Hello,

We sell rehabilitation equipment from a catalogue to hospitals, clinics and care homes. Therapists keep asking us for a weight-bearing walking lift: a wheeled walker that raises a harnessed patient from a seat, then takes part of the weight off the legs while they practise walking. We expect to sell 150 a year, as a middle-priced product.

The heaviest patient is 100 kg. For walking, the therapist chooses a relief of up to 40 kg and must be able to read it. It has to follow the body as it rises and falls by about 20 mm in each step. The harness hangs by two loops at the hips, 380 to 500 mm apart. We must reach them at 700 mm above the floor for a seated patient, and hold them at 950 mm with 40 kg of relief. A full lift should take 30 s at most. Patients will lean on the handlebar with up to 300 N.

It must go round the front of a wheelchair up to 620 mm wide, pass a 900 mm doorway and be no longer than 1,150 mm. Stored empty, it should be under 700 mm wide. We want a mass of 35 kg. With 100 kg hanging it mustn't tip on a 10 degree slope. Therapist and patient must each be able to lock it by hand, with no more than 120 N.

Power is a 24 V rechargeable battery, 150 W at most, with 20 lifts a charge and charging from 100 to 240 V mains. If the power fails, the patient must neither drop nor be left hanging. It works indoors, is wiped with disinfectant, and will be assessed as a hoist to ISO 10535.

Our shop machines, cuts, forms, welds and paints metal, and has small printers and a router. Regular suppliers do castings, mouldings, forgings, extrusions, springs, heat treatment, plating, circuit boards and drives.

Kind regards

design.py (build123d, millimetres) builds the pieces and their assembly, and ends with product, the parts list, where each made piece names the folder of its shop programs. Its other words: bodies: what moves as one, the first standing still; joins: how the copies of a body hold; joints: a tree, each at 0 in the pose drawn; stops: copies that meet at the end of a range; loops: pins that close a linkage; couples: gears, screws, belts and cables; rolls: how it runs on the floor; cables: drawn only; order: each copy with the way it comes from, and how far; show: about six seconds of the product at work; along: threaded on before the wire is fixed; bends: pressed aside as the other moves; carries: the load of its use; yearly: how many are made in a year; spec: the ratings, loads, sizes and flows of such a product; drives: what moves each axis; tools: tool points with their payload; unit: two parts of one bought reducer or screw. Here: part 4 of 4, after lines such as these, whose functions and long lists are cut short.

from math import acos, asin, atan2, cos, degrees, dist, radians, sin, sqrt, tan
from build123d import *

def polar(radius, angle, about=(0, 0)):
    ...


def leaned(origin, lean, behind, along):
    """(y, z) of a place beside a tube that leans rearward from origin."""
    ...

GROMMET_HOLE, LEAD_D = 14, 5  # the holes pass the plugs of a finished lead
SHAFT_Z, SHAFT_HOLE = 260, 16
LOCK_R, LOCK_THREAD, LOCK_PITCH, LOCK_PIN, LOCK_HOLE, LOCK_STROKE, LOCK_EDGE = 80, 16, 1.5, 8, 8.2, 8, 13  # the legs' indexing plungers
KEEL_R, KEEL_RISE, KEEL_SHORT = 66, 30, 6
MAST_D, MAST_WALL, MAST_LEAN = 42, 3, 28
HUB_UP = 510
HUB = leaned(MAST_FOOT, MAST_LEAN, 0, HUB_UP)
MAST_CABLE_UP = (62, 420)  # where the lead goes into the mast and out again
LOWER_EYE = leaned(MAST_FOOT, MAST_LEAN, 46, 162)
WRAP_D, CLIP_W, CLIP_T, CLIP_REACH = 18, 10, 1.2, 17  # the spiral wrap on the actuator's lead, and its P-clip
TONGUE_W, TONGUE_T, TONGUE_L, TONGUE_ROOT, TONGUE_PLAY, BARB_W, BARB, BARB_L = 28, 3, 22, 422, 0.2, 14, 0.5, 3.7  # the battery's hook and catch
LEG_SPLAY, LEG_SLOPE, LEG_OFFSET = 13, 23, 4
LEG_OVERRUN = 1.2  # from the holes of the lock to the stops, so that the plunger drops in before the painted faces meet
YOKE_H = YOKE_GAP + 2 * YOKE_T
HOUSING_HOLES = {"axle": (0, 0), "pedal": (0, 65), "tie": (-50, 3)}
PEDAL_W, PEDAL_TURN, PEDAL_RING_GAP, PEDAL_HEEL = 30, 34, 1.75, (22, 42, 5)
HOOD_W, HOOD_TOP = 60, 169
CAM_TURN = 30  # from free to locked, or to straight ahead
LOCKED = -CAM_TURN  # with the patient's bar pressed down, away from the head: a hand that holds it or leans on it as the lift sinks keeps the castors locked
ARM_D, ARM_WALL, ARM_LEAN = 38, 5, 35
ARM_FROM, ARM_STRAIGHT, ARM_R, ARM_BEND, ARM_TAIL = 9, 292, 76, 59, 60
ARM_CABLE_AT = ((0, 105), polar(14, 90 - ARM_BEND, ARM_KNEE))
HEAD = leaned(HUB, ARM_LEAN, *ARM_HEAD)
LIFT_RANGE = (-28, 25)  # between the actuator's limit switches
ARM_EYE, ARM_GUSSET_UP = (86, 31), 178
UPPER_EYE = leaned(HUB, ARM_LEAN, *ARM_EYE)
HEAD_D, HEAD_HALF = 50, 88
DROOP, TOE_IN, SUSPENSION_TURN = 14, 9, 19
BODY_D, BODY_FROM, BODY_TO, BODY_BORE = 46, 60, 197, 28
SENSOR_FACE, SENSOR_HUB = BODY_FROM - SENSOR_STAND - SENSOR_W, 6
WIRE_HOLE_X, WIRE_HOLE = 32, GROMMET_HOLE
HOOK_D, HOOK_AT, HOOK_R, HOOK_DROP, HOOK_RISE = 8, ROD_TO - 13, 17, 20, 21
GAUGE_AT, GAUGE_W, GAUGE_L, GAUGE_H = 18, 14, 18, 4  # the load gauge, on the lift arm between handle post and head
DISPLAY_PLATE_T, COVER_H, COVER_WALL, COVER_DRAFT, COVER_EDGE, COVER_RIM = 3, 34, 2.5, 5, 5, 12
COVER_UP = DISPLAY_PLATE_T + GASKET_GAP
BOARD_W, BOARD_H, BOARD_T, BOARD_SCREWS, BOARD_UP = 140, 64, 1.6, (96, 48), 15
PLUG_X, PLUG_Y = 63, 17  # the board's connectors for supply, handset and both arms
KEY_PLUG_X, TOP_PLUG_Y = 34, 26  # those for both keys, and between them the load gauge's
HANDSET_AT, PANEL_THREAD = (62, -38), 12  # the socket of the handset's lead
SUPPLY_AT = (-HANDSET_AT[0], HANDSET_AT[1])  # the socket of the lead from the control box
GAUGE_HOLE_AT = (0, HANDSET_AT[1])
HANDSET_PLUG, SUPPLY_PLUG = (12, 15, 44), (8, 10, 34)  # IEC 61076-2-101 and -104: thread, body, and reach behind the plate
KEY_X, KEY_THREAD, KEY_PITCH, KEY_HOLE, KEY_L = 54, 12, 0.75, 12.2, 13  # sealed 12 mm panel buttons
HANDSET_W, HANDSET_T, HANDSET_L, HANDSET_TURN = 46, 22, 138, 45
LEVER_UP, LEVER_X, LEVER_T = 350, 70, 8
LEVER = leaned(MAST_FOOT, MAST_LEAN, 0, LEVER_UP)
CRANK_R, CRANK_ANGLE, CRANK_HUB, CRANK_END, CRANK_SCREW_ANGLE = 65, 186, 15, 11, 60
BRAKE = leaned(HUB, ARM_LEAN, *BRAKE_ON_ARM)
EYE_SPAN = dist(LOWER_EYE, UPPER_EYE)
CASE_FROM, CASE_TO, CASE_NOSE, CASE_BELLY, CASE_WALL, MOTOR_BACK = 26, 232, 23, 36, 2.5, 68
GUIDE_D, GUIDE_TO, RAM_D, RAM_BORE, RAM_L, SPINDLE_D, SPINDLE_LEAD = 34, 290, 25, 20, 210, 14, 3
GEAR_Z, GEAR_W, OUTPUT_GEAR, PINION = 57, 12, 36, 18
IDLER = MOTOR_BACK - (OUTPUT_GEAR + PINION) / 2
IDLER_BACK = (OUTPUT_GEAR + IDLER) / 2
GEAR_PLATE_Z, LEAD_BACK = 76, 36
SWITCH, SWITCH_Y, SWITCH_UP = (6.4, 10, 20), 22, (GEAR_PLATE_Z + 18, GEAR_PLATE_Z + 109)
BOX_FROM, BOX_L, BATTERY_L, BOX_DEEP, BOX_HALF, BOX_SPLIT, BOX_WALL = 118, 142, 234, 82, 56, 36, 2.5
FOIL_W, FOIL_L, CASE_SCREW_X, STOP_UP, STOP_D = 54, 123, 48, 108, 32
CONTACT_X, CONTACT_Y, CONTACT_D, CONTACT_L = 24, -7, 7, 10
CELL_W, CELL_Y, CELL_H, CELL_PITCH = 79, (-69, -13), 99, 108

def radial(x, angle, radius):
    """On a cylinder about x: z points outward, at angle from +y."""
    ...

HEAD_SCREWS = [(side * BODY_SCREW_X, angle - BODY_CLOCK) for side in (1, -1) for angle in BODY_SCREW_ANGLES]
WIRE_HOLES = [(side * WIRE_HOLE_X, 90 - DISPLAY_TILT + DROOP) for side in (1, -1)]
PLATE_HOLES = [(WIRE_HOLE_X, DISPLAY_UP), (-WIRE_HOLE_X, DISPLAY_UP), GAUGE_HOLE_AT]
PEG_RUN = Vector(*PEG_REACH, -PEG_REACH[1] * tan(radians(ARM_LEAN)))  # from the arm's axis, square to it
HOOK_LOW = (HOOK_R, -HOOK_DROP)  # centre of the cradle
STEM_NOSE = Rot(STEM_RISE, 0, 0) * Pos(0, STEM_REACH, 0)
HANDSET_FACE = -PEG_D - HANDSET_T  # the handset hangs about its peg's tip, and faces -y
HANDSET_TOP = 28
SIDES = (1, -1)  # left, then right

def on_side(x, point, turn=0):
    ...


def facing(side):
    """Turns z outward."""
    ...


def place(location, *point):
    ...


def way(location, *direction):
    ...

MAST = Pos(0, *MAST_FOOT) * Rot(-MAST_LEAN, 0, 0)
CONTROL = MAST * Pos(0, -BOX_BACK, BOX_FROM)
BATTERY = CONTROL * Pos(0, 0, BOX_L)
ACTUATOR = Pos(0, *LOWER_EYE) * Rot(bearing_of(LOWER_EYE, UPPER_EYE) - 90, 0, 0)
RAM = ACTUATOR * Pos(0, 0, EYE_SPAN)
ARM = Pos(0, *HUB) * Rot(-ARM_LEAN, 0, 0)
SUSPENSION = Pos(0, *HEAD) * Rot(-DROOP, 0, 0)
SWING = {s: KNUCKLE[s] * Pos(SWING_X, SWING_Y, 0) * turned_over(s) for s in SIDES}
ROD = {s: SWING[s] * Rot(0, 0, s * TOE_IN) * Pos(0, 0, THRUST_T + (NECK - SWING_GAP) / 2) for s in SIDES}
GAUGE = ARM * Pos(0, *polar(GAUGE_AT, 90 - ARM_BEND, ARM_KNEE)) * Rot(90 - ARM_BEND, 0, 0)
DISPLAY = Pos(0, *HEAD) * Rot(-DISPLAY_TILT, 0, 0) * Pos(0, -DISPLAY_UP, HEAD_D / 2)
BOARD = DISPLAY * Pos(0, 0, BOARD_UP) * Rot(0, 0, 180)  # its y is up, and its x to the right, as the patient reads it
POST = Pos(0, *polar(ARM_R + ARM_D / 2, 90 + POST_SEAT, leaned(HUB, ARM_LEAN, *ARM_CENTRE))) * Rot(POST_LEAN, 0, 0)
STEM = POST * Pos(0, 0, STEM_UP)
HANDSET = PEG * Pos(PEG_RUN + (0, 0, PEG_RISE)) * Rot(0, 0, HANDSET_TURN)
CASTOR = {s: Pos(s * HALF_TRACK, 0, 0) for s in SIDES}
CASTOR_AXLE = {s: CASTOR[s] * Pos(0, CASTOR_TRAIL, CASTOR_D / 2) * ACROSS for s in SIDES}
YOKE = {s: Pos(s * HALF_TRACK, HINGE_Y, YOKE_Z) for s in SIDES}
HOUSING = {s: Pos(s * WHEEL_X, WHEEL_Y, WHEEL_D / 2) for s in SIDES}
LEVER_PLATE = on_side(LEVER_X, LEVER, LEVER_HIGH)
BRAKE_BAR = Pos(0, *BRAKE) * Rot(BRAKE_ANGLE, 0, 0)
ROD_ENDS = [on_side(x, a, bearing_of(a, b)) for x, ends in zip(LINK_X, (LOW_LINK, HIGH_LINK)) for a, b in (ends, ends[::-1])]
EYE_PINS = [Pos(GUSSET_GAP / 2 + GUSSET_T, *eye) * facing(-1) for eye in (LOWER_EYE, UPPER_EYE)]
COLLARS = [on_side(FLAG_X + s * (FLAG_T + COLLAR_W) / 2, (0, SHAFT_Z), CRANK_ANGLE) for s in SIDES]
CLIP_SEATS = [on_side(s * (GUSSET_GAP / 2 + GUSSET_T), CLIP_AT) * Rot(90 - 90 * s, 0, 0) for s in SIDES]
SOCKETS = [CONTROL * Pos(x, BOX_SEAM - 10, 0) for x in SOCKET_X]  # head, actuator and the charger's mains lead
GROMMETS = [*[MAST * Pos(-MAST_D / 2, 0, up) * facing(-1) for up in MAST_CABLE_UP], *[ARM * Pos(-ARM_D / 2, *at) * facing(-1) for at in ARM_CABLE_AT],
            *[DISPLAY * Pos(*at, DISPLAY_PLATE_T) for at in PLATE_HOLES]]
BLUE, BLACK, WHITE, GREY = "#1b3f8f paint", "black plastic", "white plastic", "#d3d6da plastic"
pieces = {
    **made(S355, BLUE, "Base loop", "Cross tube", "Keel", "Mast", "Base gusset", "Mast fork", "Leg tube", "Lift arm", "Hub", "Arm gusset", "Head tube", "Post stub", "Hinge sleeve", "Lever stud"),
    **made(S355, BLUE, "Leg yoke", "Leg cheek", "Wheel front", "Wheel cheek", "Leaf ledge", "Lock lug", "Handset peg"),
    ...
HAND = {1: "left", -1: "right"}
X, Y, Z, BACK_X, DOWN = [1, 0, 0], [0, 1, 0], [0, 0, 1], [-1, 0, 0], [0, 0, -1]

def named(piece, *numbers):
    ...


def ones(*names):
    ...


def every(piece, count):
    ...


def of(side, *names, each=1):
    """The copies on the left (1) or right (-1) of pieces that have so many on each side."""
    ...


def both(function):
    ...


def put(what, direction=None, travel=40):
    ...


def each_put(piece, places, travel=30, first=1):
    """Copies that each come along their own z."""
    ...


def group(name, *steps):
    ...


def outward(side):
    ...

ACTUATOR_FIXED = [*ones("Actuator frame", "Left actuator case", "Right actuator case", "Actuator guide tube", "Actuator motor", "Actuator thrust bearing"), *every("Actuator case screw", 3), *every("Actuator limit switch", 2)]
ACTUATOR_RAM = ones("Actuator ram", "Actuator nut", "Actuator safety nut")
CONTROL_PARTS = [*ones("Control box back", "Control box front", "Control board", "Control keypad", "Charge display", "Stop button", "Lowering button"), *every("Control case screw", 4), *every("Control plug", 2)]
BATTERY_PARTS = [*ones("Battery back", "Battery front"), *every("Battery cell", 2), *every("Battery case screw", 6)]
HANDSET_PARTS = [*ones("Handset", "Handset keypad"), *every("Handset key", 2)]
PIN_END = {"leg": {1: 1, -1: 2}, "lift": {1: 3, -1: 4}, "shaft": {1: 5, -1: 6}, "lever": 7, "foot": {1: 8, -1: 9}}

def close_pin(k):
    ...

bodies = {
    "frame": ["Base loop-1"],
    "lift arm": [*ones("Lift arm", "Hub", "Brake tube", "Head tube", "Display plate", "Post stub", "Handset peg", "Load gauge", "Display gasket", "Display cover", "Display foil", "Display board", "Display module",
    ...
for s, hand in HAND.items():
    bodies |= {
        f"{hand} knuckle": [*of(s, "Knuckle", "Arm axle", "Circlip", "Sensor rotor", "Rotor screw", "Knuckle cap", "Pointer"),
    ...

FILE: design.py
# MIG welds on the painted frames, TIG on the plated levers and, with 309L filler, round the stainless post, which is masked for the paint.
# Lugs, crank and collar are welded on the side away from their washers and bushes
welds = [
    *[("Base loop-1", c) for c in ones("Cross tube", "Foot plate", "Loop sleeve")], ("Keel-1", "Foot plate-1"), ("Keel-1", "Cross tube-1"),
    *[("Mast-1", c) for c in ones("Foot plate", "Mast fork", "Lever stud")],
    *both(lambda s: [("Base loop-1", c) for c in of(s, "Castor post", "Brace", "Hinge sleeve")]),
    *both(lambda s: [of(s, "Brace", "Castor post"), of(s, "Lock lug", "Brace"), of(s, "Lock lug", "Hinge sleeve")]),
    *[(g, c) for g in every("Base gusset", 2) for c in ones("Mast", "Keel", "Cross tube")],
    *[(g, c) for g in every("Box saddle", 2) for c in ones("Mast", "Box plate")],
    *both(lambda s: [of(s, "Leg tube", "Leg yoke"), of(s, "Leg tube", "Wheel front"), of(s, "Leaf ledge", "Wheel front"),
                     *[(c, *of(s, middle)) for cheek, middle in (("Leg cheek", "Leg yoke"), ("Wheel cheek", "Wheel front")) for c in of(s, cheek, each=2)]]),
    *[("Lift arm-1", c) for c in ones("Hub", "Head tube", "Post stub", "Handset peg")], ("Display plate-1", "Head tube-1"), ("Handle post-1", "Post stub-1"),
    *[(g, c) for g in every("Arm gusset", 2) for c in ones("Lift arm", "Hub")],
    *[(g, c) for g in every("Brake lug", 2) for c in ones("Lift arm", "Brake tube")],
    ("Lever rod-1", "Lever plate-1"), ("Bar crank-1", "Brake bar-1"), ("Bar collar-1", "Brake bar-2"),
]
presses = [
    *both(lambda s: [(b, *of(s, "Hinge sleeve")) for b in of(s, "Leg bush", each=2)]),
    *both(lambda s: [(b, *of(s, "Rear wheel")) for b in of(s, "Wheel bearing outer", each=2)]),
    *both(lambda s: [(of(s, "Arm bearing outer", each=2)[0], *of(s, "Spring body")), (of(s, "Arm bearing inner", each=2)[1], *of(s, "Arm axle")), of(s, "Knuckle", "Arm axle")]),
    *both(lambda s: [(b, *of(s, "Knuckle")) for b in of(s, "Swing bush", each=2)]),
    *both(lambda s: [(*of(s, "Lift bush"), "Hub-1"), (*of(s, "Brake bush"), "Brake tube-1"), (*of(s, "Foam grip"), "Handlebar-1"), (*of(s, "Bar plug"), "Handlebar-1")]),
    *[of(s, "Arm sleeve", "Arm rod") for s in SIDES],
    *[(c, "Display plate-1") for c in every("Standoff", 4)], ("Post plug-1", "Handle post-1"), ("Lever bush-1", "Lever plate-1"), ("Lever grip-1", "Lever rod-1"),
    ("Actuator guide tube-1", "Actuator frame-1"), ("Actuator safety nut-1", "Actuator nut-1"), *[(c, "Actuator guide tube-1") for c in every("Actuator limit switch", 2)],
    *zip(every("Grommet", len(GROMMETS)), ones(*["Mast"] * 2, *["Lift arm"] * 2, *["Display plate"] * len(PLATE_HOLES))),
]
joins = [*[[*pair, "weld"] for pair in welds], *[[*pair, "press"] for pair in presses],
         ["Display module-1", "Display board-1", "solder"], ["Load gauge-1", "Lift arm-1", "glue"],
         *both(lambda s: [[b, *of(s, "Knuckle"), "glue"] for b in of(s, "Buffer", each=4)]), ["Display foil-1", "Display cover-1", "glue"], ["Display gasket-1", "Display plate-1", "glue"],
         ["Stem-1", "Handle post-1", "clamp"], ["Stem-1", "Handlebar-1", "clamp"], ["Battery back-1", "Box plate-1", "snap"], ["Handset-1", "Handset peg-1", "rests"]]


def hinge(name, on, moves, at, axis=X, **words):
    return {"name": name, "type": "hinge", "on": on, "moves": moves, "at": list(at), "axis": list(axis), **words}


def stroke_at(lift):
    return dist(LOWER_EYE, leaned(HUB, ARM_LEAN - lift, *ARM_EYE)) - EYE_SPAN


SPINDLE_AXIS = way(ACTUATOR, 0, 0, 1)
LEG_RANGE = [-LEG_SPLAY - LEG_OVERRUN, LEG_OVERRUN]
joints = [
    hinge("lift", "frame", "lift arm", (0, *HUB), range=list(LIFT_RANGE)),
    hinge("actuator swing", "frame", "actuator", (0, *LOWER_EYE)),
    {"name": "stroke", "type": "slide", "on": "actuator", "moves": "ram", "at": place(RAM, 0, 0, 0), "axis": SPINDLE_AXIS, "range": [round(stroke_at(a), 1) for a in LIFT_RANGE]},
    hinge("spindle", "actuator", "spindle", place(ACTUATOR, 0, 0, GEAR_Z), SPINDLE_AXIS),
    hinge("idler", "actuator", "idler", place(ACTUATOR, 0, IDLER_BACK, GEAR_Z), SPINDLE_AXIS),
    hinge("pinion", "actuator", "pinion", place(ACTUATOR, 0, MOTOR_BACK, GEAR_Z), SPINDLE_AXIS),
    hinge("castor lock", "frame", "brake shaft", (0, 0, SHAFT_Z), range=[-CAM_TURN, CAM_TURN], holds_by=["Castor cam-1", "Castor stem-1"]),
    hinge("brake lever", "frame", "brake lever", (LEVER_X, *LEVER)),
    hinge("lower link", "brake lever", "lower link", place(ROD_ENDS[0], 0, 0, 0)),
    hinge("upper link", "brake lever", "upper link", place(ROD_ENDS[2], 0, 0, 0)),
    hinge("brake bar", "lift arm", "brake bar", (0, *BRAKE)),
]
stops = [{"joint": "castor lock", "at": a, "between": ["Castor cam-1", "Castor stem-1"]} for a in (-CAM_TURN, CAM_TURN)]
for s, hand in HAND.items():
    joints += [
        hinge(f"{hand} suspension", "lift arm", f"{hand} knuckle", (s * BODY_TO, *HEAD), range=[-SUSPENSION_TURN, 0], flexes=of(s, "Torsion bar")[0]),
        # The wave washer holds the empty arm where it is put. Under load the drooping arm lines itself up with the harness, between its two stops
        hinge(f"{hand} swing", f"{hand} knuckle", f"{hand} arm", place(SWING[s], 0, 0, 0), way(SWING[s], 0, 0, -s), range=[0, 2 * TOE_IN], holds_by=of(s, "Wave washer", "Knuckle")),
        hinge(f"{hand} leg", "frame", f"{hand} leg", place(YOKE[s], 0, 0, 0), [0, 0, -s], range=LEG_RANGE, after={f"{hand} plunger": LOCK_STROKE}, holds_by=of(s, "Plunger pin", "Lock lug")),
        {"name": f"{hand} plunger", "type": "slide", "on": f"{hand} leg", "moves": f"{hand} plunger", "at": place(YOKE[s], 0, -LOCK_R, -YOKE_H / 2), "axis": DOWN, "range": [0, LOCK_STROKE],
         "holds_by": of(s, "Plunger pin", "Plunger body")},
        hinge(f"{hand} rear wheel", f"{hand} leg", f"{hand} rear wheel", place(HOUSING[s], 0, 0, 0)),
        hinge(f"{hand} pedal", f"{hand} leg", f"{hand} pedal", place(HOUSING[s], 0, *HOUSING_HOLES["pedal"]), BACK_X, range=[0, PEDAL_TURN], holds_by=of(s, "Pedal friction ring", "Pedal")),
        hinge(f"{hand} swivel", "frame", f"{hand} castor", place(CASTOR[s], 0, 0, HOOD_TOP), Z),
        hinge(f"{hand} castor wheel", f"{hand} castor", f"{hand} castor wheel", place(CASTOR_AXLE[s], 0, 0, 0)),
    ]
    stops += [{"joint": f"{hand} suspension", "at": -SUSPENSION_TURN, "between": of(s, "Knuckle", "Spring body")},
              {"joint": f"{hand} suspension", "at": 0, "between": [of(s, "Buffer", each=4)[1 + s], *of(s, "Spring body")]},
              *[{"joint": f"{hand} swing", "at": a, "between": of(s, "Arm root", "Knuckle")} for a in (0, 2 * TOE_IN)],
              *[{"joint": f"{hand} leg", "at": a, "between": [cheek, *of(s, "Lock lug")]} for a, cheek in zip(LEG_RANGE, of(s, "Leg cheek", each=2)[::-s])],
              *[{"joint": f"{hand} plunger", "at": a, "between": of(s, "Plunger pin", "Plunger body")} for a in (0, LOCK_STROKE)],
              {"joint": f"{hand} pedal", "at": 0, "between": of(s, "Pedal", "Wheel front")},
              {"joint": f"{hand} pedal", "at": PEDAL_TURN, "between": of(s, "Pedal", "Rear tyre")}]  # through the leaf

MAST_FRONT, ALONG_MAST, ALONG_ARM = way(MAST, 0, -1, 0), way(MAST, 0, 0, 1), way(ARM, 0, 0, 1)
DISPLAY_FACE, DISPLAY_BACK = way(DISPLAY, 0, 0, 1), way(DISPLAY, 0, 0, -1)


def leg_steps(s):
    hand, pins, screws, spacers = HAND[s], of(s, "Wheel pin", each=3), of(s, "Wheel screw", each=6), of(s, "Wheel spacer", each=3)
    bearings = list(zip(of(s, "Wheel bearing inner", each=2), of(s, "Wheel bearing outer", each=2)))
    return [
        group(f"{hand} wheel", put(of(s, "Rear wheel", "Rear tyre")), put(bearings[0], X), put(spacers[1], BACK_X), put(bearings[1], BACK_X), put(pins[0], X, 50), put(spacers[0], X), put(spacers[2], BACK_X)),
        group(f"{hand} rocker", put(of(s, "Pedal")), put(pins[1], X, 50), put(of(s, "Pedal friction ring"), X)),
        group(f"{hand} leg", put(of(s, "Leg tube")), put(of(s, "Leg yoke"), [0, -1, 0]), put(of(s, "Wheel front"), Y), put(of(s, "Leaf ledge"), Y),
              *[put(cheek, outward(end)) for cheek, end in zip(of(s, "Leg cheek", "Wheel cheek", each=2), SIDES * 2)],
              put(of(s, "Brake leaf"), Z, 70), put(of(s, "Leaf screw", each=2), Z, 70),
              put(pins[2], DOWN), put(f"@{hand} wheel", Y, 100), put(f"@{hand} rocker", Z, 70), put(screws[::2], X, 20), put(screws[1::2], BACK_X, 20)),
        put(of(s, "Thrust washer", each=2)[0], Z, 20), put(of(s, "Thrust washer", each=2)[1], DOWN, 20),
        put(f"@{hand} leg", Y, 140), put(of(s, "Leg pin"), Z, 100), *close_pin(PIN_END["leg"][s]), *close_pin(PIN_END["foot"][s]), put(of(s, "Plunger body", "Plunger pin"), DOWN, 25),
    ]


def suspension_steps(s):
    hand, out, inward = HAND[s], outward(s), outward(-s)
    bearings, bushes = list(zip(of(s, "Arm bearing inner", each=2), of(s, "Arm bearing outer", each=2))), of(s, "Swing bush", each=2)
    along, above = way(ROD[s], 0, 1, 0), way(ROD[s], 0, 0, 1)
    below = [-v for v in above]
    return [
        group(f"{hand} knuckle", put(of(s, "Knuckle")), put(bushes[0], above, 20), put(bushes[1], below, 20), put(of(s, "Buffer", each=4), inward, 20), put(of(s, "Arm axle"), inward, 30), put(bearings[1], inward, 160)),
        group(f"{hand} spring unit", put(of(s, "Spring body")), put(bearings[0], inward, 20), put(f"@{hand} knuckle", out, 180), put(of(s, "Circlip"), way(SUSPENSION * facing(s), -1, 0, 0), 25),
              put(of(s, "Sensor case", "Sensor rotor"), inward, 25), put(of(s, "Rotor screw"), way(SUSPENSION, 0, 0, -1), 15), put(of(s, "Sensor screw", each=2), inward, 25)),
        put(f"@{hand} spring unit", out, 60),
        *each_put("Head screw", [SUSPENSION * radial(x, a, 0) for x, a in HEAD_SCREWS if x * s > 0], 20, 2 - s),
        put(of(s, "Pointer"), below, 20), put(of(s, "Pointer screw", each=2), below, 20),
        put(of(s, "Torsion bar"), out, 260), put(of(s, "Knuckle cap"), out, 20), put(of(s, "Cap screw", each=2), out, 20),
        group(f"{hand} rod", put(of(s, "Arm rod")), put(of(s, "Hook"), below, 30), put(of(s, "Hook screw"), way(ROD[s], 1, 0, 0), 25), put(of(s, "Hook nut", "Hook ball"), above, 20),
              put(of(s, "Arm sleeve"), [-v for v in along], 310), put(of(s, "Arm root"), [-v for v in along], 60),
              put(of(s, "Rod screw", each=2)[0], above, 20), put(of(s, "Rod screw", each=2)[1], below, 20), put(of(s, "Swing washer"), below, 10), put(of(s, "Wave washer"), above, 10)),
        put(f"@{hand} rod", along, 40), put(of(s, "Swing pin"), above, 65), put(of(s, "Swing clip"), way(SWING[s], -1, 0, 0), 20), put(of(s, "Swing screw"), way(ROD[s], s, 0, 0), 15),
    ]


def link_steps(name, piece, first, spacers, screws):
    ends = ROD_ENDS[first - 1:first + 1]
    steps = [step for k, p in enumerate(ends, first) for step in (put(f"Link nut-{k}", way(p, -1, 0, 0), 30), put([f"Rod end-{k}", f"Rod end ball-{k}"], way(p, -1, 0, 0), 30))]
    return [group(name, put(piece), *steps), put(spacers, X), put(f"@{name}", X), put(screws, X, 55)]


order = [
    group("base", put("Base loop-1"), put("Loop sleeve-1", [0, -1, 0]), put("Foot plate-1", Z), put("Keel-1", DOWN), put("Cross tube-1", [0, *polar(1, KEEL_RISE)], 100),
          put(every("Castor post", 2), DOWN), put(every("Brace", 2), DOWN, 140), put(every("Hinge sleeve", 2), Z, 90), put(every("Lock lug", 2), DOWN), put("Mast-1", Z), put("Lever stud-1", X, 60), put("Mast fork-1", ALONG_MAST),
          *[{"put": of(s, "Base gusset"), "path": [[s * 40, 0, 0], [0, -60, 60], [0, 0, 200]]} for s in SIDES], put(every("Box saddle", 2), MAST_FRONT), put("Box plate-1", MAST_FRONT)),
    put("@base"), put(named("Leg bush", 1, 3), Z, 25), put(named("Leg bush", 2, 4), DOWN, 25),
    *both(lambda s: [put(of(s, "Castor stem", "Castor cam", "Castor hood", "Castor wheel", "Castor tyre"), DOWN, 110), put(of(s, "Castor screw"), [0, -1, 0], 20)]),
    put(["Shaft crank-1", *every("Shaft collar", 2)], DOWN), put("Brake flag-1", Z), put("Brake shaft-1", X, 580), *both(lambda s: close_pin(PIN_END["shaft"][s])),
    put("Crank screw-1", way(on_side(0, (0, 0), CRANK_ANGLE + CRANK_SCREW_ANGLE), 0, 1, 0), 20), put(every("Collar screw", 2), way(COLLARS[0], 0, 1, 0), 15),
    *both(leg_steps),
    put("Cable clip-1", BACK_X, 20), *each_put("Clip screw", CLIP_SEATS, 15), put(CONTROL_PARTS, MAST_FRONT), put(every("Box screw", 4), [-v for v in MAST_FRONT], 15),
    group("display plate", put("Display plate-1"), put(every("Standoff", 4), DISPLAY_BACK, 16)),
    group("handle post", put("Post stub-1"), put("Handle post-1", way(POST, 0, 0, 1), 70)),
    group("lift arm", put("Lift arm-1"), put("Hub-1", [-v for v in ALONG_ARM]), put("Head tube-1", Y), *[put(of(s, "Arm gusset"), outward(s)) for s in SIDES], put(every("Brake lug", 2), way(ARM, 0, 1, 0)),
          put("Brake tube-1", X, 200), put("@handle post", way(POST, 0, 0, 1)), put("Handset peg-1", PEG_RUN.normalized()), put("@display plate", DISPLAY_FACE),
          *[put(of(s, "Lift bush", "Brake bush"), outward(s), 30) for s in SIDES], put("Load gauge-1", way(GAUGE, 0, 0, 1), 15)),
    put("@lift arm", ALONG_ARM, 80), put("Lift pin-1", X, 90), *both(lambda s: close_pin(PIN_END["lift"][s])),
    put([*ACTUATOR_FIXED, *ACTUATOR_RAM, *ones("Actuator spindle", "Actuator idler", "Actuator pinion")], way(ACTUATOR, 0, 1, 0), 60), put(every("Eye pin", 2), X, 55),
    *[put(f"Eye clip-{k}", way(p, -1, 0, 0), 20) for k, p in enumerate(EYE_PINS, 1)],
    *both(suspension_steps),
    *each_put("Grommet", GROMMETS, 10), put(ones("Handset socket", "Supply socket"), DISPLAY_BACK, 15), put(every("Socket nut", 2), DISPLAY_FACE, 15), put(ones("Handset plug", "Supply plug"), DISPLAY_BACK, 15),
    group("display board", put("Display board-1"), put(every("Module spacer", 4), DISPLAY_FACE), put("Display module-1", DISPLAY_FACE), put(every("Module screw", 4), DISPLAY_FACE), put(every("Module nut", 4), DISPLAY_BACK, 15)),
    put("@display board", DISPLAY_FACE), put(every("Board screw", 4), DISPLAY_FACE),
    group("display cover", put("Display cover-1"), put(["Display foil-1", *every("Display key", 2)], DISPLAY_FACE, 20), put(every("Key nut", 2), DISPLAY_BACK)),
    put("Display gasket-1", DISPLAY_FACE), put("@display cover", DISPLAY_FACE, 50), put(every("Cover washer", 4), DISPLAY_FACE, 10), put(every("Cover screw", 4), DISPLAY_FACE, 45),
    put("Stem-1", way(POST, 0, 0, 1), 130), put([*named("Stem screw", 5, 6), "Stem lock screw-1"], X, 40), put("Post plug-1", way(POST, 0, 0, 1), 20),
    group("handlebar", put("Handlebar-1"), *[{"put": of(s, "Foam grip"), "along": "Handlebar-1"} for s in SIDES], *[put(of(s, "Bar plug"), outward(-s), 20) for s in SIDES]),
    put("@handlebar", way(STEM * STEM_NOSE, 0, 1, 0)), put("Stem cap-1", way(STEM * STEM_NOSE, 0, 1, 0)), put([*every("Stem screw", 4), "Stem lock screw-2"], way(STEM * STEM_NOSE, 0, 1, 0), 40),
    put("Brake grip-1", X),
    *both(lambda s: [group(f"{HAND[s]} brake bar", put(of(s, "Brake bar")), put("Bar crank-1" if s > 0 else "Bar collar-1", outward(-s))), put(f"@{HAND[s]} brake bar", outward(s), 60)]),
    put(every("Grip screw", 2), way(BRAKE_BAR, 0, 0, -1), 15),
    {"put": BATTERY_PARTS, "path": [way(MAST, 0, 0, TONGUE_L + 1), way(MAST, 0, -60, 0)]},
    group("brake lever", put("Lever plate-1"), put("Lever rod-1", way(LEVER_PLATE, 1, 0, 0)), put("Lever bush-1", BACK_X, 20), put("Lever grip-1", BACK_X, 100)), put("@brake lever", X, 30), *close_pin(PIN_END["lever"]),
    *link_steps("lower link", "Lower link-1", 1, named("Short spacer", 1, 2), named("Link screw", 1, 2)),
    *link_steps("upper link", "Upper link-1", 3, ["Long spacer-1", "Short spacer-3"], ["Long link screw-1", "Link screw-3"]),
    put(HANDSET_PARTS, Z, 30),
]


def lead(d, finish, *runs):
    """Each run is a body, a frame on it, and the points of the lead in that frame, each with its direction."""
    return {"d": d, "finish": finish, "through": [[body, place(frame, *at), way(frame, *Vector(heading).normalized())] for body, frame, *points in runs for at, heading in points]}


HERE, PLUG_TIP = Location(), ((0, 0, -28), DOWN)
PLUG_TOP = BOARD_UP + BOARD_T + 6
LOW_HOLE, HIGH_HOLE = MAST_CABLE_UP
ARM_IN, ARM_OUT = ARM_CABLE_AT
ARM_TAIL_WAY = (0, *polar(1, 90 - ARM_BEND))
MOTOR_END = ((0, MOTOR_BACK + 29, 150), (0, -1, 1))
BUNDLE = [((-48, -58, 356), (-0.2, 0.7, -0.7)), ((-50, 0, 302), (0, 0.8, -0.6)), ((-46, 55, 284), (0.15, 1, 0)), (place(CLIP_SEATS[1], -CLIP_REACH, 0, WRAP_D / 2 + CLIP_T), Z)]
COIL = [((61, 402, 1073), (0, -0.75, -0.68)), ((60, 341, 1010), (0, -0.45, -0.9)), ((60, 322, 880), DOWN), ((56, 268, 798), (0, -1, 0)), ((50, 226, 850), Z)]
COUPLING = [((-56, 0, 20), Z), ((-56, 0, 70), Z)]
LEAD, CORE, RED = "#e4e4e2 rubber", "black rubber", "red rubber"


def head_core(side, start):
    """From a panel socket to its connector on the board."""
    return ("lift arm", DISPLAY, ((*start, 9), Z), ((start[0], start[1] + 2, PLUG_TOP), (0, 0.3, 1)), ((side * PLUG_X, -PLUG_Y - 9, PLUG_TOP + 8), Y), ((side * PLUG_X, -PLUG_Y, PLUG_TOP), DOWN))


def key_lead(side):
    """With a loop of slack, to lift the cover off."""
    foot = COVER_UP + COVER_H - KEY_L - BOARD_UP
    return lead(2, CORE, ("lift arm", BOARD, ((side * KEY_X, 0, foot), (0, 0.6, -1)), ((side * KEY_X, 12, foot - 3), Y), ((side * (KEY_X - 1), 30, 15), (0, 1, 0.3)), ((side * (KEY_PLUG_X + 10), 43, 16), outward(-side)),
                          ((side * KEY_PLUG_X, TOP_PLUG_Y + 8, 16), (0, -1, 0)), ((side * KEY_PLUG_X, TOP_PLUG_Y, PLUG_TOP - BOARD_UP), DOWN)))


def sensor_lead(side):
    hole = SUSPENSION * radial(side * WIRE_HOLE_X, WIRE_HOLES[0][1], 0)
    return lead(2, CORE, ("lift arm", hole, ((side * (SENSOR_FACE - WIRE_HOLE_X), 0, 15.5), outward(-side)), ((0, 0, HEAD_D / 2 - 2), Z), ((0, 0, HEAD_D / 2 + 4), Z)),
                ("lift arm", DISPLAY, ((side * 42, 32, 11), (side, 1, 0)), ((side * 56, 37, 20), (side * 0.5, 0, 1)), ((side * PLUG_X, PLUG_Y + 9, PLUG_TOP + 8), (0, -1, 0)), ((side * PLUG_X, PLUG_Y, PLUG_TOP), DOWN)))


# Rail 24 V: two 12 V 2.9 Ah cells in series, through the pack's 15 A fuse and the latching stop button, to the control board (10 A).
#   The stop button breaks the plus, and so cuts the drive. The charger in the box takes 100 to 240 V by a loose mains lead.
# Actuator motor, 24 V 6 A: two direction relays on the control board, by the grey lead (2 x 1.5 mm2) and both limit switches in series.
#   Its screw locks itself, so it has no brake coil and no encoder.
#   The recessed lowering button works the lowering relay by itself, and the ring on the guide tube lowers without power.
# Rail 24 V 0.5 A, to the display board by the black lead inside mast and lift arm (4 x 0.25 mm2: plus, minus, raise, lower).
#   It is two finished leads with M8 plugs, coupled beside the hub. A relay pulls in while its line is drawn to minus.
# Hold-to-run, by the handset's coiled lead (4 cores): its lower key draws the lower line to minus, with nothing between. Its raise key
#   lies in series with the board's transistor, so the board can only halt a lift, at the relief that is set, and never start one.
# The display board switches its own supply. Either of its keys (2 cores each), or the raise key, wakes it; the controller then holds the switch shut.
#   It puts the backlight out after 30 s, and lets go after 10 min without a key or a change of load, or under 22 V. Off, it draws under 1 uA.
# Rail 5 V 40 mA, from the board's first regulator: the display. Rail 3.3 V 15 mA, from its second: controller, tilt sensor,
#   both potentiometers (3 cores each) and the load gauge (4 cores), which a 16-bit converter reads. The head turns with the lift arm,
#   so the tilt sensor gives the hooks' level reach, and the relief is the bars' torque over that. Both keys together zero it.
# The load gauge reads the lift arm's bending, to 0.4 kg and past 150 kg, so also while the arms lie on their stops. A lift halts once at the relief
#   that is set; a fresh press carries on to the patient's whole weight. At 110 kg, or if the gauge's signal is lost, the board refuses to raise.
cables = [
    lead(6.5, LEAD, ("frame", SOCKETS[1], PLUG_TIP), ("frame", HERE, ((-26, -102, 396), (-0.5, 0.5, -0.7)), *BUNDLE, ((-30, 104, 400), (0.5, -0.2, 1))), ("actuator", ACTUATOR, ((0, LEAD_BACK, CASE_FROM - 6), Z), ((0, LEAD_BACK, CASE_FROM + 4), Z))),
    lead(WRAP_D, WHITE, ("frame", HERE, *BUNDLE)),  # spiral wrap round the spare length
    lead(LEAD_D, CORE, ("frame", SOCKETS[0], PLUG_TIP), ("frame", HERE, ((-50, -92, 385), (-0.4, 0.8, -0.4)), ((-62, -48, 378), (0, 1, 0.2))),
         ("frame", MAST, ((-MAST_D / 2 - 6, 0, LOW_HOLE), X), ((-MAST_D / 2 + 4, 0, LOW_HOLE), X), ((4, 0, LOW_HOLE + 24), Z), ((4, 0, HIGH_HOLE - 24), Z),
          ((-MAST_D / 2 + 4, 0, HIGH_HOLE), BACK_X), ((-MAST_D / 2 - 6, 0, HIGH_HOLE), BACK_X), ((-58, 14, HUB_UP - 35), (0, 0.2, 1))),
         ("lift arm", ARM, *COUPLING, ((-ARM_D / 2 - 6, *ARM_IN), X), ((-ARM_D / 2 + 5, *ARM_IN), X), ((6, 0, ARM_IN[1] + 24), Z), ((6, 0, ARM_STRAIGHT), Z), ((7, *polar(-24, 90 - ARM_BEND, ARM_OUT)), ARM_TAIL_WAY),
          ((-ARM_D / 2 + 5, *ARM_OUT), BACK_X), ((-ARM_D / 2 - 6, *ARM_OUT), BACK_X)),
         ("lift arm", DISPLAY, ((SUPPLY_AT[0] + 12, SUPPLY_AT[1] + 14, -60), (-0.65, -0.75, 0.1)), ((*SUPPLY_AT, -SUPPLY_PLUG[2]), Z))),
    lead(SUPPLY_PLUG[1], CORE, ("lift arm", ARM, *COUPLING)),  # the coupling
    lead(4.5, LEAD, ("lift arm", DISPLAY, ((*HANDSET_AT, -HANDSET_PLUG[2]), DOWN)), ("lift arm", HERE, *COIL), ("lift arm", HANDSET, ((0, HANDSET_FACE + HANDSET_T / 2, HANDSET_TOP - HANDSET_L), Z))),
    lead(12, LEAD, ("lift arm", HERE, *COIL)),  # the handset lead's coils
    lead(2, CORE, head_core(-1, SUPPLY_AT)), lead(2, CORE, head_core(1, HANDSET_AT)), *[sensor_lead(s) for s in SIDES], *[key_lead(s) for s in SIDES],
    lead(LEAD_D, CORE, ("lift arm", GAUGE, ((0, 0, ARM_D / 2 + GAUGE_H), Z)), ("lift arm", DISPLAY, ((*GAUGE_HOLE_AT, -4), Z), ((*GAUGE_HOLE_AT, 9), Z))),
    lead(2, CORE, ("lift arm", DISPLAY, ((*GAUGE_HOLE_AT, 9), Z), ((0, GAUGE_HOLE_AT[1] - 1, PLUG_TOP), Z), ((0, -TOP_PLUG_Y - 6.5, PLUG_TOP + 7), Y), ((0, -TOP_PLUG_Y, PLUG_TOP), DOWN))),
    # Inside the bought units
    lead(2, CORE, ("actuator", ACTUATOR, ((1, LEAD_BACK, CASE_FROM + 4), Z), ((2, LEAD_BACK + 14, 42), Y), ((3, MOTOR_BACK + 22, 42), Y), ((3, MOTOR_BACK + 33, 56), Z), ((3, MOTOR_BACK + 33, 135), Z), MOTOR_END)),
    lead(2, RED, ("actuator", ACTUATOR, ((-1, LEAD_BACK, CASE_FROM + 4), Z), ((-2, LEAD_BACK + 14, 42), Y), ((-3, MOTOR_BACK + 22, 42), Y), ((-3, MOTOR_BACK + 33, 56), Z), ((-6, MOTOR_BACK + 32, 80), (-1, 0, 1)),
                  ((-30, MOTOR_BACK, 92), (0, -1, 0)), ((-3, SWITCH_Y + 5, SWITCH_UP[0]), (0.5, -1, 0)))),
    lead(2, RED, ("actuator", ACTUATOR, ((0, SWITCH_Y + 5, SWITCH_UP[0] + 6), (0, 1, 1)), ((0, SWITCH_Y + 14, SWITCH_UP[0] + 20), Z), ((0, SWITCH_Y + 3, SWITCH_UP[1] - 10), Z))),
    lead(2, RED, ("actuator", ACTUATOR, ((0, SWITCH_Y + 3, SWITCH_UP[1] + 10), Z), ((0, MOTOR_BACK - 29, 196), Y))),
    lead(2.5, RED, ("frame", CONTROL, ((CONTACT_X, CONTACT_Y, BOX_L - BOX_WALL), (0, -1, -0.5)), ((CONTACT_X, -20, BOX_L - BOX_WALL - 2), (0, -1, 0)), ((20, -40, STOP_UP + 14), (0, -1, -1)), ((12, -48, STOP_UP + 8), (-0.5, -1, -0.5)))),
    lead(2.5, RED, ("frame", CONTROL, ((-8, -48, STOP_UP), Y), ((-8, -16 - BOARD_T, STOP_UP), Y))),
    lead(2.5, CORE, ("frame", CONTROL, ((-CONTACT_X, CONTACT_Y, BOX_L - BOX_WALL), DOWN), ((-CONTACT_X, -16, STOP_UP), (0, -0.5, -1)))),
    lead(2.5, CORE, ("frame", BATTERY, ((28, -41, CELL_H + 5), X), ((41.3, -41, CELL_H + 18), Z), ((41.3, -41, CELL_PITCH + CELL_H - 4), Z), ((28, -41, CELL_PITCH + CELL_H + 7), BACK_X))),
    lead(2.5, CORE, ("frame", BATTERY, ((-28, -41, CELL_H + 5), BACK_X), ((-43, -38, CELL_H - 10), DOWN), ((-42, -20, 40), DOWN), ((-36, -9, 24), (0.6, 0.4, -1)), ((-CONTACT_X, CONTACT_Y, CONTACT_L + BOX_WALL), (1, 0, -1)))),
    lead(2.5, RED, ("frame", BATTERY, ((-28, -41, CELL_PITCH + CELL_H + 7), Y), ((-20, -8, CELL_PITCH + CELL_H), (1, 0, -0.5)), ((39, -9, CELL_PITCH + 70), DOWN), ((39, -9, 40), DOWN), ((CONTACT_X, CONTACT_Y, CONTACT_L + BOX_WALL), (-1, 0, -1)))),
]

PATIENT_KG, THRUST, RAM_SPEED, WALKING_LIFT = 100, 10000, 3, 18
RAM_ARM = (stroke_at(0.5) - stroke_at(-0.5)) / radians(1)  # the actuator's lever about the hub
HOOK_POINT = {s: place(ROD[s], 0, HOOK_AT + HOOK_LOW[0], HOOK_LOW[1] - HOOK_R + HOOK_D / 2) for s in SIDES}


def pose(seconds, lift=0, lock=0, pins=0, legs=0, swing=0, arms=(0, 0), roll=0):
    move = {"lift": lift, "castor lock": lock, "roll": roll}
    for hand, arm in zip(HAND.values(), arms):
        move |= {f"{hand} plunger": pins, f"{hand} leg": legs, f"{hand} swing": swing, f"{hand} suspension": arm}
    return {"move": move, "seconds": seconds}


product = {
    "name": "Weight-bearing walking assist lift",
    "yearly": 150,
    "pieces": pieces,
    "bodies": bodies,
    "joins": joins,
    "joints": joints,
    "stops": stops,
    "loops": [{"between": ["ram", "lift arm"], "at": [0, *UPPER_EYE], "axis": X},
              {"between": ["lower link", "brake shaft"], "at": place(ROD_ENDS[1], 0, 0, 0), "axis": X},
              {"between": ["upper link", "brake bar"], "at": place(ROD_ENDS[3], 0, 0, 0), "axis": X}],
    "couples": [{"follows": "spindle", "drive": "stroke", "ratio": -360 / SPINDLE_LEAD, "between": ["Actuator spindle-1", "Actuator nut-1"], "unit": True},
                {"follows": "idler", "drive": "spindle", "ratio": -OUTPUT_GEAR / IDLER, "between": ["Actuator idler-1", "Actuator spindle-1"], "unit": True},
                {"follows": "pinion", "drive": "idler", "ratio": -IDLER / PINION, "between": ["Actuator pinion-1", "Actuator idler-1"], "unit": True}],
    "drives": [{"joint": "lift", "by": ["Actuator guide tube-1", "Actuator ram-1"], "rated": round(THRUST * RAM_ARM / 1000), "peak": round(1.2 * THRUST * RAM_ARM / 1000),
                "speed": round(degrees(RAM_SPEED / RAM_ARM), 1), "brake": True}],
    "tools": [{"on": of(s, "Hook")[0], "at": HOOK_POINT[s], "payload_kg": PATIENT_KG / 2} for s in SIDES],
    "carries": [{"on": every("Hook", 2), "newtons": PATIENT_KG * 9.81}],
    "bends": [*[[b, *of(s, "Spring body")] for s in SIDES for b in of(s, "Buffer", each=4)[1 - s:3 - s]],
              *[of(s, soft, "Pedal") for s in SIDES for soft in ("Brake leaf", "Rear tyre")]],  # the pedal presses the tread through the leaf
    "rolls": {"along": [0, -1, 0], "wheels": both(lambda s: [[f"{HAND[s]} rear wheel", *of(s, "Rear tyre")], [f"{HAND[s]} castor wheel", *of(s, "Castor tyre")]])},
    "cables": cables,
    "order": order,
    "show": [pose(0.2, pins=LOCK_STROKE),
             pose(0.4, pins=LOCK_STROKE, legs=-LEG_SPLAY),
             pose(0.4, pins=LOCK_STROKE),
             pose(0.2),
             pose(1.3, LIFT_RANGE[0], swing=2 * TOE_IN, roll=-200),
             pose(0.4, LIFT_RANGE[0], LOCKED + 1, swing=TOE_IN, roll=-200),
             pose(1.9, WALKING_LIFT, LOCKED + 1, swing=TOE_IN, arms=(-SUSPENSION_TURN, -SUSPENSION_TURN), roll=-200),
             pose(0.4, WALKING_LIFT, swing=TOE_IN, arms=(-12, -12), roll=-200),
             pose(0.5, WALKING_LIFT, swing=TOE_IN, arms=(-15, -9), roll=-50),
             pose(0.5, WALKING_LIFT, swing=TOE_IN, arms=(-9, -15), roll=100),
             pose(0.5, WALKING_LIFT, swing=TOE_IN, arms=(-15, -9), roll=250)],
    "spec": {"grams": 35000,
             "volts": 24, "watts": 150,
             "loads": [{"on": "Handlebar-1", "newtons": 300, "way": DOWN}, {"joint": "castor lock", "newton_metres": 8}]},
}
